Subject: Low linear guide for our next machine axes

Hello,

We build axes for packaging and light machining equipment. We need a linear guide: a straight rail bolted to the machine bed, with one block running along it under a table. We expect 100,000 sets a year and are aiming at a works cost of 40 euros a set.

The castings around it exist. The bed takes a rail 340 mm long with a foot 23 ±0.05 mm wide, held by six M6 socket head screws (ISO 4762) at 60 mm pitch, the first 20 mm from the end. The table's underside lies 33 ±0.1 mm above the bed. It is held by four M6 screws on a 35 mm square, entering up to 9 mm. Its locating shoulder hangs down 5 mm, 12.5 mm outboard of the rail's side. The bed has a shoulder too, so moving parts must stay 6 mm above the bed.

We need 230 mm of travel with the block fully on the rail. The usual load is 5 kN downward at up to 1.5 m/s, and the guide should last 5,000 km. In a crash it must survive 35 kN down, 18 kN lifting or 15 kN sideways at the table. The motors are small: at most 15 N to push the block empty and 50 N under 5 kN. We can't accept play. The moving part may weigh 0.5 kg.

The machines stand indoors in oil mist and fine dust. Fitters grease with an M6 x 0.75 nipple, from whichever end they can reach. They also take blocks off the rail, and nothing may fall out.

Our works cuts, machines, heat-treats and grinds metal, and has presses and moulding shops for plastics and rubber. Forges, foundries, sheet metal shops and stockists of standard parts are nearby.

Regards,
Purchasing and Engineering

---

**What has to fit into 33 mm**

The crash loads are lopsided: 35 kN down, 18 kN up, 15 kN sideways. The layout should spend its capacity in the same proportions. For wear, 5,000 km at 5 kN needs a dynamic rating (on 50 km) of 5 x (5000/50)^(1/3) = 23.2 kN.

A plain slide with a friction coefficient of about 0.1 would need 500 N under 5 kN, ten times the limit. Rolling at about 0.003 needs 15 N plus the drag of the seals. Balls in a cage that doesn't circulate would be simplest, but over 230 mm of travel a cage shifts 57 mm either way from the middle, almost wholly out of a 60 mm block. The balls must therefore return through the block. I choose balls over rollers because they are cheap stock and need no guiding at their ends.

**Two rows on top, two hooked underneath**

Four rows at 45 degrees would share every load direction equally. With 14 loaded balls in a row, 35 kN down would then put 35,000 / (28 x 0.707) = 1,770 N on each ball. I put two rows on the rail's top instead, touching at 90 degrees: 35,000 / 28 = 1,250 N. The other two sit under the rail's head at 30 degrees. Lift gives 18,000 / (28 x 0.5) = 1,290 N, and side load on one row gives 15,000 / (14 x 0.866) = 1,240 N. Before any roll, all three cases load the balls about equally. The side load acts at the table, though, 19 mm above the lower rows, and the roll of 15 x 19 = 285 N m adds to their share.

The balls are 4 mm. The upper rows return through bores 8 mm above them, whose tops lie 29.6 mm above the bed. With 5 mm balls and turns scaled to match, the bore would reach 32.65 mm, almost into the table. The lower rows return sideways, through the legs.

Each groove has a radius of 2.08 mm, 0.52 of the ball's diameter. Play is removed by choosing balls graded in 1 micron steps.

**A rail that leaves room for its screws**

The rail is 18 mm high. Its counterbores, 11 mm wide and 9 mm deep, sink the M6 heads 3 mm below the top and leave 9 mm of steel under them. The upper rows lie 9 mm from the centre, so 2 mm of top remains between counterbore and groove before the edge is broken. The waist is about 15 mm wide and makes room for the lower rows. It still leaves 2 mm of wall beside the counterbore.

The section is constant, so the rail is drawn C45 profile: sawn, drilled, chamfered, induction hardened and ground. Milling it from bar would make chips along the whole length for nothing.

**A short, hard body**

The body is 59 mm long and 48 mm wide. That length keeps the holes for the end screws about 1 mm clear of the table's threads. Each further millimetre would add some 5.7 g of steel; 15 mm more would use up the 0.5 kg.

It is 20MnCr5, carburised for hard raceways over a tough core. The opening for the rail takes about a quarter of the section, so I start from a U-shaped forging, then mill, drill and tap. The four return bores, 4.4 mm wide, are gun drilled right through. Only what locates or carries is ground: two top pads beside a strip sunk by 0.6 mm, a band on each side that stands out by 0.4 mm, and the raceways. The raceways open by 0.03 mm over the last 5 mm at each end, so that balls take up load gradually.

**Turning the balls round**

A cap at each end turns the balls. A 4 mm turn radius plus half a ball needs over 6 mm of depth. The cap is 8 mm thick and keeps about 1.5 mm behind the turn. Machined metal caps would need four curved pockets cut in each; injection moulding in PA6-GF30 forms them at once. The 40 euros decide this. One moulding serves both ends, and one acetal return guide serves as the inner wall of all eight turns. All pockets open along the rail, so the mould needs no slides for them.

The outer wall of each turn is a vee whose flanks lift the ball out of the rail's groove before it reaches the scoop's nose. Two spigots locate the cap in the body. One is oval, so that the polyamide may swell sideways.

**Keeping balls in, grease in and dust out**

Off the rail, the balls would drop from their grooves. Three bent strips of 0.91 mm DC01 narrow the openings to 3.67 mm above and 3.68 mm below. They stand a nominal 0.15 mm clear of the balls, so as not to rub in service. The lip's tolerance of 0.1 mm and the spigots' play of 0.05 mm can use that up, so these tolerances must be worked out again before release. Their tabs are gripped by crush ribs in the caps. They are stamped in progressive dies, which suits 300,000 strips a year.

The lower strips also reach to within 0.25 mm of the rail's flank and shield the underside without drag. At each end a nitrile lip, moulded onto a stamped steel plate, presses on the rail by 0.25 mm.

Both caps have an M6 x 0.75 port, and both ports are plugged until a nipple goes in. A channel behind each port feeds its four turns through the hollow return guides.

**Bought parts**

Per set: 140 balls, four M3 x 14 button head screws to ISO 7380 with a locking patch, and two M6 x 0.75 plugs. Each loop is about 143 mm round, so 35 balls fit and 36 don't.

**Order of assembly**

1. Bed the turn balls in the first cap with grease and press in four return guides.
2. Fit the cap to the body with its seal, two screws and plug.
3. Press the three strips into the cap's slots.
4. Feed in the balls of the straight runs round a dummy rail.
5. Close the second end in the same way; funnels gather the strips' tabs.
6. Slide the block from the dummy onto its own rail.

**Check against the brief**

- Bed and table interfaces: met in nominal size. The rail is 340 mm long and 23 mm wide, with six M6 holes at 60 mm, the first at 20 mm. The block's top is at 33 mm, with four M6 on 35 mm and 9 mm of full thread. Its side stands (48 - 23)/2 = 12.5 mm outboard, and the 7.7 mm band covers the 5 mm shoulder. The 33 ±0.1 mm is to be measured on assembled sets.
- Clearance above the bed: met, 7 mm at the caps, the lowest moving parts, against 6 mm.
- Travel: met, 340 - 83 = 257 mm against 230 mm.
- Moving mass: met with one block, about 0.4 kg of the set's 1.3 kg, with 0.5 kg allowed.
- Crash loads down and lifting: to be tested. I estimate about 4 GPa on the worst ball, against a usual limit of 4.2. With the block over one rail screw, most of the 18 kN lift hangs on it. A class 8.8 M6 holds only about 12 kN, so the rail's screws must be class 12.9.
- Crash load sideways: missed at the rail's screws. 15 kN at 33 mm above the bed is 495 N m. Over the 10.5 mm from the screws to the foot's edge, that pulls with 47 kN, mostly on the two nearest M6 screws, and even class 12.9 holds only about 20 kN each. The roll also moves the contact towards the edge of the rail's lower groove. A second rail beside the first would take the roll, so before release the table must be made to run on two, at a spacing still to be worked out. That needs a second seat on the bed, doubles the cost and brings the blocks to 2 x 0.4 = 0.8 kg, over the 0.5 kg allowed, so the buyer must agree to it first. The model still has only one rail and one block.
- Life: to be tested. A dynamic rating of 30.9 kN gives 50 x (30.9/5)^3 = 11,800 km. That leaves a load factor of 30.9/23.2 = 1.33 for preload and shocks, which must still be worked out.
- Speed of 1.5 m/s: to be tested, chiefly at the scoops.
- Push force: to be tested. I estimate 5 N empty and 20 N under 5 kN. A second block's drag would make that 10 N and 25 N.
- No play: to be tested. It rests on raceways placed within 0.01 mm, which first articles must prove.
- Nothing falls out: to be tested by handling. The nominal openings hold the balls, but at the worst of tolerances and bending I estimate 3.85 mm, only 0.15 mm less than a ball.
- Oil mist and dust: to be tested. The underside has a narrow gap, not a rubbing seal.
- Greasing from either end: met for the ports, one M6 x 0.75 in each cap. Whether grease reaches all four turns is to be tested; if not, the guides' 1 x 0.3 mm jets must be resized.
- Cost: not costed. A costing against the 40 euros is due before release. The shared mouldings, stock balls, stamped strips and limited grinding serve it.

The rail has no end stops, so the machine must supply them.

design.py (build123d, millimetres) builds the pieces and their assembly, and ends with product, the parts list, where each made piece names the folder of its shop programs. Its other words: bodies: what moves as one, the first standing still; joins: how the copies of a body hold; joints: a tree, each at 0 in the pose drawn; order: each copy with the way it comes from, and how far; show: about six seconds of the product at work; stands: false if it is held, hung or bolted down; mounted: what a wall, door or bench holds; comes_out: pulls right out; part_of: the larger machine; carries: the load of its use; yearly: how many are made in a year; spec: the ratings, loads, sizes and flows of such a product; tolerances: datums, sizes and fits that matter, by piece.

FILE: design.py
"""Profile rail linear guide, size 25, radial type: one block on four loops of balls."""
from math import cos, radians, sin, tan

from build123d import *


# Rail: size 25 profile rail foot, for ISO 4762 M6 bolts. Sections are (from the centre, above the bed).
RAIL_L, RAIL_W, RAIL_H = 340, 23, 18
FOOT_H, FOOT_CHAMFER = 6.4, 1
WAIST_W, WAIST_Z, WAIST_R = 14.4, 9.2, 1
HEAD_Z, HEAD_CHAMFER = 15.7, 1.2
BOLTS, BOLT_PITCH, BOLT_HOLE = 6, 60, 7
BOLT_BORE, BOLT_BORE_DEPTH = 11, 9
EDGE_BREAK = 0.3

# Ball loops: the upper rows bear down on the rail, the lower rows hook under its head
BALL_D, LOOP_BALLS, TURN_BALLS = 4, 35, 3
GROOVE_R = 0.52 * BALL_D
UPPER_ROW, UPPER_CONTACT, UPPER_RETURN = Vector(9, 19.4), 90, 90
LOWER_ROW, LOWER_CONTACT, LOWER_RETURN = Vector(12, 14), -30, -3
TURN_R, TRACK_D = 4, 4.4
ENTRY_D, ENTRY_ANGLE = 4.6, 60  # chamfers where the balls pass between body and cap
CROWN, CROWN_L = 0.03, 5  # ground run-in of the block's raceways, as deep as the rated load squeezes a ball
RAIL_GAP = 0.3  # body and caps to the rail

# Block body: the holes of a size 25 square block top, 4 x M6 on 35 x 35, on the low radial type
BODY_L, BODY_W, BODY_TOP, BODY_BOTTOM = 59, 48, 33, 10
TOP_CHAMFER, BOTTOM_CHAMFER = 1, 1.5
STRIP_W, STRIP_DEPTH = 18, 0.6
BAND_H, BAND_STEP = 7.7, 0.4
TABLE_PITCH, TABLE_THREAD = 35, 6
TABLE_THREAD_DEPTH, TABLE_DRILL, TABLE_DRILL_DEPTH = 10.5, 5, 12.5  # 9 of full thread and the tap's lead
LEG_Y, LEG_CHAMFER = 12.4, 1
CHEEK_Y, SHOULDER_Z = RAIL_W / 2 + RAIL_GAP, RAIL_H - HEAD_CHAMFER + RAIL_GAP / 3
LAND_Z, ROOF_Z, ROOF_W, ROOT_R = 20.7, 22, 13, 0.76  # room for the upper retainer

# End screws: ISO 7380 M3 x 14 with a locking patch; 0.3 N m, as they clamp through the plastic cap
SCREW_Y, SCREW_Z = 19, 22.5
SCREW_D, SCREW_L, SCREW_HOLE = 3, 14, 3.4
SCREW_HEAD_D, SCREW_HEAD_H, SCREW_KEY, SCREW_KEY_DEPTH = 5.7, 1.65, 2, 1.04
SCREW_THREAD_DEPTH, SCREW_DRILL, SCREW_DRILL_DEPTH = 6.8, 2.5, 7.6
SOCKET_D, SOCKET_DEPTH, SPIGOT_D, SPIGOT_H = 5.5, 2, 5.4, 1.8  # locate the cap before it grips the retainers
OVAL_W = 5  # one spigot is oval, so that the cap may swell

# End cap
CAP_T, CAP_W, CAP_TOP, CAP_R = 8, 46.5, 31.5, 1.5
CAP_BOTTOM, CAP_CHAMFER, BOTTOM_DRAFT = 7, 4.2, 3
DRAFT, TURN_DRAFT, PLAY, CORNER_R, FLOOR_R = 0.6, 4, 0.1, 0.6, 0.4
RECESS_AT, RECESS_SIZE, RECESS_DEPTH, BOSS_D = (17.2, 23.6), (9, 12.6), 5, 6.4
CORE_SLOT_Z, CORE_PIN_Z, CORE_SPAN, CORE_D, CORE_DEPTH = 20.7, 29, 10.5, 2, 4  # round the port
LEG_CORE = Vector(11, 9.5)
VEE_ANGLE, VEE_R, NOSE_DEPTH = 60, 1.75, 3.9  # a turn's flanks lift the balls clear of the scoop's blunt nose
RIB_D, RIB_PITCH, GRIP = 0.8, 4, 0.1  # crush ribs hold the return guides and the retainers' tabs
PIP_Y, PIP_Z, PIP_D, PIP_H, PIP_HOLE = 10, 25, 2, 0.8, 2.1  # centre the seal
GUIDE_R, GUIDE_W, GUIDE_PINCH = 2.7, 5.4, 0.02  # the body's end face presses each return guide onto its seat
GATE_POCKET_W, GATE_POCKET_H, GATE_POCKET_DEPTH = 3.2, 1, 0.5  # sinks the guide's gate mark

# Lubrication: M6 x 0.75 grease nipple port, plugged at both ends
PORT_Z, PORT_D, PORT_PITCH, PORT_DEPTH, PORT_HOLE = 26, 6, 0.75, 5, 6.6
NIPPLE_SEAT_D = 9.5  # a nipple's hexagon, 8 across flats, bears on the seal plate
PLUG_L, PLUG_KEY = 6, 3  # its flat tip seals on the port's floor
FEED_D, CHANNEL_W, CHANNEL_DEPTH = 3, 1.6, 1.5
JET_W, JET_H = 1, 0.3  # throttles each turn, so that grease goes on to the lower ones
CHANNEL_LEAD = 4.5  # straight run into a return guide

SHEET_T, BEND_R, BALL_GAP = 0.91, 0.9, 0.15
BODY_GAP = 0.15  # the caps alone place the strips
RETAINER_L, TABS_L, TAB_W, TAB_R = 58.6, 63.6, 5, 0.5
SLOT_DEPTH, FUNNEL, FUNNEL_ANGLE = 2.6, 0.3, 30
UPPER_BEND, LOWER_BEND = 70, 45
LOWER_TAB_Y, UPPER_REACH, LOWER_REACH = 16.3, 0.1, 0.5

# End seal
SEAL_T, SEAL_W, SEAL_TOP, SEAL_BOTTOM = 2, 46.2, 31.3, 10
LIP_L, LIP_ROOT, LIP_TIP = 2, 2.6, 0.8
NOTCH_W = 7
LIP_SQUEEZE, LIP_LAND, LIP_RELIEF = 0.25, 0.5, 0.8
PLATE_RIM, PLATE_GAP = 0.9, 2  # rubber round the plate; plate to the rail

STROKE = RAIL_L - BODY_L - 2 * (CAP_T + SEAL_T + LIP_L)
ABOVE, BELOW = (Align.CENTER, Align.CENTER, Align.MIN), (Align.CENTER, Align.CENTER, Align.MAX)


def polar(length, angle):
    return Vector(cos(radians(angle)), sin(radians(angle))) * length


def left(point):
    return Vector(-point.X, point.Y)


# The four rows: ball centre, way to the contact in the block, way to the return bore
ROWS = [(UPPER_ROW, UPPER_CONTACT, UPPER_RETURN), (LOWER_ROW, LOWER_CONTACT, LOWER_RETURN)]
ROWS += [(left(row), 180 - contact, 180 - back) for row, contact, back in ROWS]
BODY_GROOVES = [row - polar(GROOVE_R - BALL_D / 2, contact) for row, contact, _ in ROWS]
RAIL_GROOVES = [row + polar(GROOVE_R - BALL_D / 2, contact) for row, contact, _ in ROWS]
RETURNS = [row + polar(2 * TURN_R, back) for row, _, back in ROWS]
TURNS = [Pos(row + polar(TURN_R, back)) * Rot(Z=back) for row, _, back in ROWS]
SCREWS = [Vector(side * SCREW_Y, SCREW_Z) for side in (1, -1)]
PIPS = [Vector(side * PIP_Y, PIP_Z) for side in (1, -1)]
UPPER_TAB = Vector(0, ROOF_Z - BODY_GAP - SHEET_T / 2)
LOWER_TAB = Vector(LOWER_TAB_Y, BODY_BOTTOM - BODY_GAP - SHEET_T / 2)
CAP_UNDERSIDE = Plane(Pos(0, CAP_BOTTOM) * Rot(X=-90 - BOTTOM_DRAFT))
ENDS = [Rot(Z=angle) * Plane.YZ.offset(BODY_L / 2).location for angle in (180, 0)]

# Middle lines of the retainers: each flange passes its row at BALL_GAP
FLANGE_OFFSET = BALL_D / 2 + BALL_GAP + SHEET_T / 2
UPPER_TIP = UPPER_ROW - polar(FLANGE_OFFSET, 90 - UPPER_BEND) + polar(UPPER_REACH, -UPPER_BEND)
UPPER_KNEE = UPPER_TIP + polar((UPPER_TIP.Y - UPPER_TAB.Y) / sin(radians(UPPER_BEND)), -UPPER_BEND)
LOWER_TIP = LOWER_ROW - polar(FLANGE_OFFSET, 90 - LOWER_BEND) - polar(LOWER_REACH, -LOWER_BEND)
LOWER_KNEE = LOWER_TIP + polar((LOWER_TIP.Y - LOWER_TAB.Y) / sin(radians(LOWER_BEND)), -LOWER_BEND)


def symmetric(*half):
    """A section from the corners of its right half; a third number rounds that corner."""
    corners = [*half, *[(-y, *rest) for y, *rest in reversed(half)]]
    with BuildSketch() as section:
        Polygon(*[corner[:2] for corner in corners], align=None)
        for y, z, radius in (corner for corner in corners if len(corner) == 3):
            fillet(section.vertices().sort_by_distance((y, z))[0], radius)
    return section.sketch


def rail_outline(stock=0):
    """The rail's section without its raceways; stock lies on the faces that are ground."""
    side = RAIL_W / 2
    return symmetric(
        (side - FOOT_CHAMFER - stock, -stock), (side + stock, FOOT_CHAMFER + stock),
        (side + stock, FOOT_H - stock * (WAIST_Z - FOOT_H) / (side - WAIST_W / 2)),
        (WAIST_W / 2, WAIST_Z, WAIST_R), (side, HEAD_Z),
        (side, RAIL_H - HEAD_CHAMFER), (side - HEAD_CHAMFER - stock, RAIL_H + stock))


def rail_section(stock=0):
    with BuildSketch() as section:
        add(rail_outline(stock))
        with Locations(RAIL_GROOVES):
            Circle(GROOVE_R - stock, mode=Mode.SUBTRACT)
    return section.sketch


def rail_opening(gap):
    with BuildSketch() as opening:
        add(rail_section())
        offset(amount=gap, kind=Kind.INTERSECTION)
    return opening.sketch


def head_outline(gap, bottom):
    """The rail's head grown by gap, its flanks carried down to bottom."""
    slope = Vector(RAIL_W / 2 - WAIST_W / 2, HEAD_Z - WAIST_Z).normalized()
    side, top = RAIL_W / 2 + gap, RAIL_H + gap
    foot = WAIST_W / 2 + (gap + (bottom - WAIST_Z) * slope.X) / slope.Y
    return symmetric((foot, bottom), (side, bottom + (side - foot) * slope.Y / slope.X, gap), (side, top, gap + HEAD_CHAMFER))


def body_section():
    side, flank, band = BODY_W / 2, BODY_W / 2 - BAND_STEP, BODY_TOP - BAND_H
    with BuildSketch() as section:
        add(symmetric(
            (ROOF_W / 2, ROOF_Z, ROOT_R), (ROOF_W / 2, LAND_Z), (UPPER_ROW.X, LAND_Z),
            (UPPER_ROW.X, SHOULDER_Z + CHEEK_Y - UPPER_ROW.X), (CHEEK_Y, SHOULDER_Z, ROOT_R),
            (CHEEK_Y, LOWER_ROW.Y), (LEG_Y, LOWER_ROW.Y),
            (LEG_Y, BODY_BOTTOM + LEG_CHAMFER), (LEG_Y + LEG_CHAMFER, BODY_BOTTOM),
            (flank - BOTTOM_CHAMFER, BODY_BOTTOM), (flank, BODY_BOTTOM + BOTTOM_CHAMFER),
            (flank, band), (side, band), (side, BODY_TOP - TOP_CHAMFER), (side - TOP_CHAMFER, BODY_TOP),
            (STRIP_W / 2, BODY_TOP), (STRIP_W / 2, BODY_TOP - STRIP_DEPTH)))
        with Locations(BODY_GROOVES):
            Circle(GROOVE_R, mode=Mode.SUBTRACT)
    return section.sketch


def tapped_hole(thread, thread_depth, drill, drill_depth):
    """A blind thread below z = 0, with its chamfer and its drill's point."""
    with BuildPart() as hole:
        with BuildSketch(Plane.XZ):
            Polygon((0, 0), (0, -drill_depth - drill / 2 / tan(radians(59))), (drill / 2, -drill_depth),
                    (drill / 2, -thread_depth), (thread / 2, -thread_depth),
                    (thread / 2, -EDGE_BREAK), (thread / 2 + EDGE_BREAK, 0), align=None)
        revolve(axis=Axis.Z)
    return hole.part


def crush_rib():
    with BuildPart() as rib:
        Cylinder(RIB_D / 2, SLOT_DEPTH, align=ABOVE)
        chamfer(rib.edges().sort_by(Axis.Z)[0], RIB_D / 4)
    return rib.part


def turn_pocket(to_rail):
    """The outer wall of a ball turn, a vee that points at the rail's groove, and the seat of its return guide."""
    apex = Vector(-TURN_R, 0) + polar((TRACK_D - BALL_D) / 2 + BALL_D / 2 / sin(radians(VEE_ANGLE / 2)), to_rail)
    with BuildPart() as pocket:
        with BuildSketch() as section:
            Polygon(apex, *[apex - polar(2 * TURN_R, to_rail + side * VEE_ANGLE / 2) for side in (-1, 1)], align=None)
            fillet(section.vertices().sort_by_distance(apex)[0], VEE_R)
            with Locations((-TURN_R, 0)):
                Trapezoid(TRACK_D + 2 * TURN_R * tan(radians(TURN_DRAFT)), 2 * TURN_R, 90 - TURN_DRAFT, rotation=90, mode=Mode.INTERSECT)
            Rectangle(GUIDE_R - GUIDE_PINCH, GUIDE_W + PLAY, align=(Align.MAX, Align.CENTER))
        revolve(axis=Axis.Y, revolution_arc=180)
        # Lead-in from the return bore
        with Locations((TURN_R, 0)):
            Cone(ENTRY_D / 2, VEE_R, BALL_D / 4, align=ABOVE)
        with GridLocations(RIB_PITCH, GUIDE_W - GRIP + RIB_D, 2, 2):
            add(crush_rib(), mode=Mode.SUBTRACT)
    return pocket.part


def tab_slot():
    """Six ribs grip a retainer's tab behind a funnel."""
    with BuildPart() as slot:
        Box(TAB_W + PLAY, SHEET_T + PLAY, SLOT_DEPTH, align=ABOVE)
        with GridLocations(RIB_PITCH, SHEET_T - GRIP + RIB_D, 2, 2):
            add(crush_rib(), mode=Mode.SUBTRACT)
        with GridLocations(TAB_W - GRIP + RIB_D, 0, 2, 1):
            add(crush_rib(), mode=Mode.SUBTRACT)
        with BuildSketch():
            Rectangle(TAB_W + 2 * FUNNEL, SHEET_T + 2 * FUNNEL)
        extrude(amount=SHEET_T, taper=FUNNEL_ANGLE)
    return slot.part


def make_rail():
    with BuildPart() as rail:
        with BuildSketch(Plane.YZ):
            add(rail_section())
        extrude(amount=RAIL_L / 2, both=True)
        with Locations((0, 0, RAIL_H)), GridLocations(BOLT_PITCH, 0, BOLTS, 1):
            CounterBoreHole(BOLT_HOLE / 2, BOLT_BORE / 2, BOLT_BORE_DEPTH)
        chamfer(rail.faces().sort_by(Axis.Z)[-1].edges().filter_by(Axis.X, reverse=True), EDGE_BREAK)
    return rail.part


def make_block_body():
    table_hole = tapped_hole(TABLE_THREAD, TABLE_THREAD_DEPTH, TABLE_DRILL, TABLE_DRILL_DEPTH)
    screw_hole = tapped_hole(SCREW_D, SCREW_THREAD_DEPTH, SCREW_DRILL, SCREW_DRILL_DEPTH)
    with BuildPart() as body:
        with BuildSketch(Plane.YZ):
            add(body_section())
        extrude(amount=BODY_L / 2, both=True)
        with Locations((0, 0, BODY_TOP)), GridLocations(TABLE_PITCH, TABLE_PITCH, 2, 2):
            add(table_hole, mode=Mode.SUBTRACT)
        with Locations(ENDS):
            with Locations(RETURNS):
                CounterSinkHole(TRACK_D / 2, ENTRY_D / 2, BODY_L, ENTRY_ANGLE)
            with Locations(BODY_GROOVES):
                Cone(GROOVE_R, GROOVE_R + CROWN, CROWN_L, align=BELOW, mode=Mode.SUBTRACT)
                CounterSinkHole(BALL_D / 4, ENTRY_D / 2, BALL_D, ENTRY_ANGLE)
            with Locations(SCREWS):
                add(screw_hole, mode=Mode.SUBTRACT)
                Hole(SOCKET_D / 2, SOCKET_DEPTH)
    return body.part


def cap_passages():
    """What is sunk into the cap's inner face"""
    upper, lower = TURNS[:2]
    channel = [Vector(0, PORT_Z), (upper * Pos(Y=CHANNEL_LEAD)).position, (upper * Pos(Y=-CHANNEL_LEAD)).position,
               (lower * Pos(Y=CHANNEL_LEAD)).position, lower.position]
    with BuildPart() as passages:
        # Opening for the rail
        extrude(rail_opening(RAIL_GAP), CAP_T)
        draft(passages.faces().group_by(Axis.Z)[1], Plane.XY.offset(CAP_T), DRAFT)
        # Grease channel from the port through all four return guides
        with BuildSketch():
            for start, end in zip(channel, channel[1:]):
                SlotCenterPoint((start + end) / 2, end, CHANNEL_W)
                SlotCenterPoint(left(start + end) / 2, left(end), CHANNEL_W)
        extrude(amount=CHANNEL_DEPTH)
        # Turn pockets; the scoops in the rail's grooves begin at their noses
        for turn, (_, contact, back) in zip(TURNS, ROWS):
            add(turn * turn_pocket(contact + 180 - back))
        with BuildSketch():
            add(rail_outline())
            offset(amount=RAIL_GAP, kind=Kind.INTERSECTION)
        extrude(amount=NOSE_DEPTH)
        with Locations(UPPER_TAB, LOWER_TAB, left(LOWER_TAB)):
            add(tab_slot())
        with BuildSketch(), Locations(LEG_CORE, left(LEG_CORE)):
            Circle(CORE_D / 2)
        extrude(amount=RECESS_DEPTH, taper=DRAFT)
    return passages.part


def make_end_cap():
    """Its inner face lies on z = 0."""
    with BuildPart() as cap:
        with BuildSketch():
            add(symmetric((CAP_W / 2 - CAP_CHAMFER, CAP_BOTTOM), (CAP_W / 2, CAP_BOTTOM + CAP_CHAMFER), (CAP_W / 2, CAP_TOP, CAP_R)))
        extrude(amount=CAP_T, taper=DRAFT)
        split(bisect_by=CAP_UNDERSIDE)
        add(cap_passages(), mode=Mode.SUBTRACT)
        # Recesses under the seal keep the walls even
        with BuildSketch(Plane.XY.offset(CAP_T)) as recess:
            with Locations(RECESS_AT):
                Rectangle(*RECESS_SIZE)
            SlotCenterPoint((CAP_W / 2, SCREW_Z), SCREWS[0], BOSS_D, mode=Mode.SUBTRACT)
            fillet(recess.vertices(), CORNER_R)
        mirror(extrude(amount=-RECESS_DEPTH, taper=DRAFT, mode=Mode.SUBTRACT), Plane.YZ, mode=Mode.SUBTRACT)
        floor = CAP_T - RECESS_DEPTH
        fillet(cap.faces().filter_by(Plane.XY).filter_by_position(Axis.Z, floor - PLAY / 2, floor + PLAY / 2).edges(), FLOOR_R)
        with BuildSketch(Plane.XY.offset(CAP_T)):
            with Locations((0, CORE_SLOT_Z)):
                SlotOverall(CORE_SPAN, CORE_D)
            with Locations((0, CORE_PIN_Z)), GridLocations(CORE_SPAN, 0, 2, 1):
                Circle(CORE_D / 2)
        extrude(amount=-CORE_DEPTH, taper=DRAFT, mode=Mode.SUBTRACT)
        # Spigots for the body and pips for the seal
        with BuildSketch():
            with Locations(SCREWS[0]):
                Circle(SPIGOT_D / 2)
            with Locations(SCREWS[1]):
                Ellipse(OVAL_W / 2, SPIGOT_D / 2)
        extrude(amount=-SPIGOT_H)
        with Locations(Plane.XY.offset(CAP_T)), Locations(PIPS):
            Cylinder(PIP_D / 2, PIP_H, align=ABOVE)
        levels = cap.edges().group_by(Axis.Z)
        chamfer(levels[0] + levels[-1], EDGE_BREAK)
        # Screw holes and grease port
        with Locations(SCREWS):
            Hole(SCREW_HOLE / 2)
        with Locations((0, PORT_Z, CAP_T)):
            CounterBoreHole(FEED_D / 2, PORT_D / 2, PORT_DEPTH)
    return cap.part


def make_return_guide():
    """Half a hollow spool: the inner wall of a turn, with two grease jets across its back"""
    with BuildPart() as guide:
        with BuildSketch():
            with Locations((-GUIDE_R, 0)):
                Rectangle(GUIDE_R - CHANNEL_W / 2, GUIDE_W, align=(Align.MIN, Align.CENTER))
            with Locations((-TURN_R, 0)):
                Circle(TRACK_D / 2, mode=Mode.SUBTRACT)
        revolve(axis=Axis.Y, revolution_arc=180)
        Box(2 * GUIDE_R, JET_W, 2 * JET_H, mode=Mode.SUBTRACT)
        with BuildSketch(), GridLocations(0, GUIDE_W, 1, 2):
            Rectangle(GATE_POCKET_W, 2 * GATE_POCKET_DEPTH)
        extrude(amount=GATE_POCKET_H, mode=Mode.SUBTRACT)
    return guide.part


def retainer(middle_line, tab):
    """A bent strip with a flat tab at each end"""
    with BuildPart() as strip:
        with BuildSketch(Plane.YZ):
            with BuildLine():
                FilletPolyline(*middle_line, radius=BEND_R + SHEET_T / 2)
            trace(line_width=SHEET_T)
        extrude(amount=RETAINER_L / 2, both=True)
        with BuildSketch(Plane.XY.offset(tab.Y)), Locations((0, tab.X)):
            RectangleRounded(TABS_L, TAB_W, TAB_R)
        extrude(amount=SHEET_T / 2, both=True)
    return strip.part


def make_upper_retainer():
    return retainer([left(UPPER_TIP), left(UPPER_KNEE), UPPER_KNEE, UPPER_TIP], UPPER_TAB)


def make_lower_retainer():
    return retainer([LOWER_TIP, LOWER_KNEE, LOWER_TAB + (TAB_W / 2, 0)], LOWER_TAB)


def seal_outline(inset=0):
    side, radius = SEAL_W / 2 - inset, CAP_R - inset
    return symmetric((side, SEAL_BOTTOM + inset, radius), (side, SEAL_TOP - inset, radius))


def plate_outline():
    with BuildSketch() as plate:
        add(seal_outline(PLATE_RIM))
        add(head_outline(PLATE_GAP, SEAL_BOTTOM), mode=Mode.SUBTRACT)
        fillet(plate.vertices().group_by(Axis.Y)[0].sort_by(Axis.X)[1:3], CORNER_R)
    return plate.sketch


def make_seal_plate():
    with BuildPart() as plate:
        extrude(plate_outline(), SHEET_T)
        with Locations(SCREWS):
            Hole(SCREW_HOLE / 2)
        with Locations(PIPS):
            Hole(PIP_HOLE / 2)
        with Locations((0, PORT_Z)):
            Hole(PORT_HOLE / 2)
    return plate.part


def seal_throat():
    """The seal's opening: clear of the rail at the back, tight on it at the lip."""
    with BuildPart() as throat:
        with BuildSketch():
            add(rail_opening(LIP_RELIEF))
        with BuildSketch(Plane.XY.offset(SEAL_T + LIP_L - LIP_LAND)):
            add(rail_opening(-LIP_SQUEEZE))
        loft(ruled=True)
        extrude(throat.faces().sort_by(Axis.Z)[-1], LIP_LAND)
    return throat.part


def make_end_seal():
    with BuildPart() as seal:
        extrude(seal_outline(), SEAL_T)
        # Sloped wiper lip
        for height, gap in ((SEAL_T, LIP_ROOT), (SEAL_T + LIP_L, LIP_TIP)):
            with BuildSketch(Plane.XY.offset(height)):
                add(head_outline(gap, SEAL_BOTTOM))
        loft(ruled=True)
        add(seal_throat(), mode=Mode.SUBTRACT)
        extrude(plate_outline(), SHEET_T, mode=Mode.SUBTRACT)
        # Notches let the screws' heads bear on the plate
        with BuildSketch(Plane.XY.offset(SHEET_T)), Locations((0, SCREW_Z)), GridLocations(SEAL_W, 0, 2, 1):
            SlotCenterToCenter(SEAL_W - 2 * SCREW_Y, NOTCH_W)
        extrude(amount=SEAL_T - SHEET_T, mode=Mode.SUBTRACT)
        with Locations((0, PORT_Z, SEAL_T)):
            Hole(NIPPLE_SEAT_D / 2, SEAL_T - SHEET_T)
    return seal.part


def make_end_screw():
    with BuildPart() as screw:
        with BuildSketch(Plane.XZ):
            with BuildLine():
                rim = Polyline((SCREW_D / 2, SCREW_HEAD_H), (0, SCREW_HEAD_H), (0, -SCREW_L), (SCREW_D / 2, -SCREW_L),
                               (SCREW_D / 2, 0), (SCREW_HEAD_D / 2, 0), (SCREW_HEAD_D / 2, EDGE_BREAK))
                RadiusArc(rim @ 0, rim @ 1, SCREW_D)
            make_face()
        revolve(axis=Axis.Z)
        chamfer(screw.edges().sort_by(Axis.Z)[0], EDGE_BREAK)
        with BuildSketch(Plane.XY.offset(SCREW_HEAD_H)):
            RegularPolygon(SCREW_KEY / 2, 6, major_radius=False)
        extrude(amount=-SCREW_KEY_DEPTH, mode=Mode.SUBTRACT)
    return screw.part


def make_port_plug():
    with BuildPart() as plug:
        Cylinder(PORT_D / 2, PLUG_L, align=BELOW)
        chamfer(plug.edges().filter_by(GeomType.CIRCLE), PORT_PITCH / 2)
        with BuildSketch():
            RegularPolygon(PLUG_KEY / 2, 6, major_radius=False)
        extrude(amount=-PLUG_L / 2, mode=Mode.SUBTRACT)
    return plug.part


def make_ball():
    with BuildPart() as ball:
        Sphere(BALL_D / 2)
    return ball.part


def ball_centre(turn, number):
    """Balls lie evenly round a loop: loaded track, far turn, return bore, near turn."""
    half_loop = BODY_L + TURN_BALLS * BALL_D
    returning, run = divmod((number + 0.25) * 2 * half_loop / LOOP_BALLS, half_loop)
    swing = polar(TURN_R, 180 * max(run - BODY_L, 0) / (half_loop - BODY_L))
    place = Vector(-swing.X, 0, min(run, BODY_L) - BODY_L / 2 + swing.Y)
    return (Plane.YZ.location * turn * Pos(-place if returning else place)).position


BALLS = [ball_centre(turn, number) for turn in TURNS for number in range(LOOP_BALLS)]

if __name__ == "__main__":
    cap, guide, lower_retainer = make_end_cap(), make_return_guide(), make_lower_retainer()
    plate, seal = make_seal_plate(), make_end_seal()
    screw, plug, ball = make_end_screw(), make_port_plug(), make_ball()
    assembly = Compound(children=[
        Location() * make_rail(),  # Rail-1
        Location() * make_block_body(),  # Block body-1
        *[end * cap for end in ENDS],  # End cap
        *[end * turn * guide for end in ENDS for turn in TURNS],  # Return guide
        Location() * make_upper_retainer(),  # Upper retainer-1
        *[Rot(Z=angle) * lower_retainer for angle in (0, 180)],  # Lower retainer
        *[end * Pos(Z=CAP_T) * plate for end in ENDS],  # Seal plate
        *[end * Pos(Z=CAP_T) * seal for end in ENDS],  # End seal
        *[end * Pos(at) * Pos(Z=CAP_T + SHEET_T) * screw for end in ENDS for at in SCREWS],  # End screw, thread lock
        *[end * Pos(0, PORT_Z, CAP_T - PORT_DEPTH + PLUG_L) * plug for end in ENDS],  # Port plug
        *[Pos(centre) * ball for centre in BALLS],  # Ball
    ])


def put(copies, way, travel=20):
    return {"put": copies, "from": [way, 0, 0], "travel": travel}


def feed_balls(start, end, travel=20):
    """Fills the four loops from x = start to x = end, one ball each at a time."""
    way = 1 if end > start else -1
    numbers = sorted(range(LOOP_BALLS), key=lambda n: way * BALLS[n].X)
    return [put([f"Ball-{ball + 1}" for ball in range(n, len(BALLS), LOOP_BALLS)], way, travel)
            for n in numbers if way * start < way * BALLS[n].X < way * end]


def guides(n):
    return [f"Return guide-{len(TURNS) * n - k}" for k in range(len(TURNS))]


def close_end(n, way):
    """A cap lies face up; its turns' balls are bedded in grease and shut in by pressing the guides home."""
    return [
        {"group": f"cap {n}", "steps": [
            {"put": [f"End cap-{n}"]},
            *feed_balls(way * BODY_L, way * BODY_L / 2),
            put(guides(n), -way)]},
        put([f"@cap {n}"], way),
        # The rubber is moulded onto its plate, not put on
        {"group": f"seal {n}", "steps": [{"put": [f"Seal plate-{n}"]}, put([f"End seal-{n}"], way)]},
        put([f"@seal {n}"], way),
        put([f"End screw, thread lock-{2 * n - k}" for k in (0, 1)], way),
        put([f"Port plug-{n}"], way)]


def raceway_tolerances(grooves):
    """Close enough for the choice of ball grade to take up what is left."""
    return [{"at": [0, centre.X, centre.Y], "d": 2 * GROOVE_R, "size": "JS7", "position": 0.01, "ra": 0.2} for centre in grooves]


def loop_tolerances():
    """What places the caps' turns before the bores, and the retainers beside the balls."""
    return [*[{"at": [0, at.X, at.Y], "d": TRACK_D, "size": "H10", "position": 0.1} for at in RETURNS],
            *[{"at": [end * (BODY_L - SOCKET_DEPTH) / 2, at.X, at.Y], "d": SOCKET_D, "size": "H10", "position": 0.05}
              for end in (1, -1) for at in SCREWS],
            {"at": [0, 0, ROOF_Z], "place": 0.1}, {"at": [0, LOWER_TAB_Y, BODY_BOTTOM], "place": 0.1}]


def lip_tolerance(tab, row, bend):
    """A retainer's lip is gauged from its tabs, so that it neither rubs the balls nor lets them by."""
    lip = row - polar(BALL_D / 2 + BALL_GAP, 90 - bend)
    return {"datums": [[0, tab.X, tab.Y + SHEET_T / 2]], "features": [{"at": [0, lip.X, lip.Y], "place": 0.1}]}


RETAINERS = ["Upper retainer-1", "Lower retainer-1", "Lower retainer-2"]
BLOCK = {"Block body": 1, "End cap": 2, "Return guide": 2 * len(TURNS), "Upper retainer": 1, "Lower retainer": 2,
         "Seal plate": 2, "End seal": 2, "End screw, thread lock": 4, "Port plug": 2, "Ball": len(BALLS)}

product = {
    "name": "Linear guide rail with ball block, size 25",
    "yearly": 100000,
    "pieces": {
        "Rail": {"folder": "rail", "material": "steel C45", "finish": "bright steel"},
        # Only the body's ground faces are bright; the others stay dark from hardening
        "Block body": {"folder": "block_body", "material": "case-hardening steel 20MnCr5", "finish": "bright steel"},
        "End cap": {"folder": "end_cap", "material": "PA6-GF30", "finish": "#505052 plastic"},
        "Return guide": {"folder": "return_guide", "material": "acetal (POM)", "finish": "white plastic"},
        "Upper retainer": {"folder": "upper_retainer", "material": "steel DC01", "finish": "blackened steel"},
        "Lower retainer": {"folder": "lower_retainer", "material": "steel DC01", "finish": "blackened steel"},
        "Seal plate": {"folder": "seal_plate", "material": "steel DC01", "finish": "blackened steel"},  # dark phosphate
        "End seal": {"folder": "end_seal", "material": "rubber NBR", "finish": "black rubber"},
        "End screw, thread lock": {"bought": f"ISO7380 M{SCREW_D}x{SCREW_L}", "finish": "blackened steel"},
        "Port plug": {"bought": "hexagon socket plug M6 x 0.75 x 6", "material": "steel", "finish": "blackened steel", "grams": 1,
                      "threads": [{"male": True, "d": PORT_D, "pitch": PORT_PITCH, "from": [0, 0, 0], "to": [0, 0, -PLUG_L]}]},
        "Ball": {"bought": f"BALL {BALL_D}"},  # 100Cr6, picked in 1 micron grades to set the preload
    },
    "bodies": {"rail": ["Rail-1"], "block": [f"{name}-{n + 1}" for name, count in BLOCK.items() for n in range(count)]},
    "joins": [*[[f"End seal-{n}", f"Seal plate-{n}", "overmould"] for n in (1, 2)],
              *[[strip, f"End cap-{n}", "press"] for n in (1, 2) for strip in RETAINERS],
              *[[guide, f"End cap-{n}", "press"] for n in (1, 2) for guide in guides(n)]],
    # The range is the stroke with the block wholly on the rail; there are no stops, and it runs off either end
    "joints": [{"name": "travel", "type": "slide", "on": "rail", "moves": "block", "at": [0, 0, RAIL_H], "axis": [1, 0, 0],
                "range": [-STROKE / 2, STROKE / 2], "comes_out": True}],
    "order": [
        {"put": ["Rail-1"]},
        {"group": "block", "steps": [
            {"put": ["Block body-1"]},
            *close_end(1, -1),
            put(RETAINERS, 1, TABS_L + CAP_T),
            # A dummy rail backs the loaded rows until the block slides from it onto its own rail
            *feed_balls(-BODY_L / 2, BODY_L / 2, TABS_L + CAP_T),
            *close_end(2, 1)]},
        put(["@block"], 1, RAIL_L - STROKE / 2 + CAP_T)],
    "show": [{"move": {"travel": STROKE / 2}, "seconds": 1.5}, {"move": {"travel": -STROKE / 2}, "seconds": 3},
             {"move": {"travel": 0}, "seconds": 1.5}],
    "carries": [{"on": ["Block body-1"], "newtons": 30900}],
    "stands": False, "mounted": ["Rail-1"], "part_of": "machine axis",
    "tolerances": {
        "Rail": {"general": "ISO 2768-mK", "datums": [[0, 0, 0], [0, -RAIL_W / 2, FOOT_H / 2]],
                 "features": [{"at": [0, RAIL_W / 2, FOOT_H / 2], "place": 0.05}, *raceway_tolerances(RAIL_GROOVES)]},
        "Block body": {"general": "ISO 2768-mK", "datums": [[0, TABLE_PITCH / 2, BODY_TOP], [0, -BODY_W / 2, BODY_TOP - BAND_H / 2]],
                       "features": [{"at": [0, BODY_W / 2, BODY_TOP - BAND_H / 2], "place": 0.05},
                                    *raceway_tolerances(BODY_GROOVES), *loop_tolerances()]},
        "Upper retainer": lip_tolerance(UPPER_TAB, UPPER_ROW, UPPER_BEND),
        "Lower retainer": lip_tolerance(LOWER_TAB, LOWER_ROW, LOWER_BEND)},
    "spec": {
        "size": [RAIL_L, BODY_W, BODY_TOP], "grams": 1300,
        "mates": [["Rail-1", "rail 25 foot"], ["Block body-1", "square block 25 top"],
                  ["End cap-1", "M6x0.75"], ["End cap-2", "M6x0.75"]],
        "loads": [{"on": "Block body-1", "newtons": newtons, "way": way, "at": [0, 0, BODY_TOP]}
                  for newtons, way in ((44700, [0, 0, -1]), (22300, [0, 0, 1]), (19200, [0, 1, 0]))],
    },
}
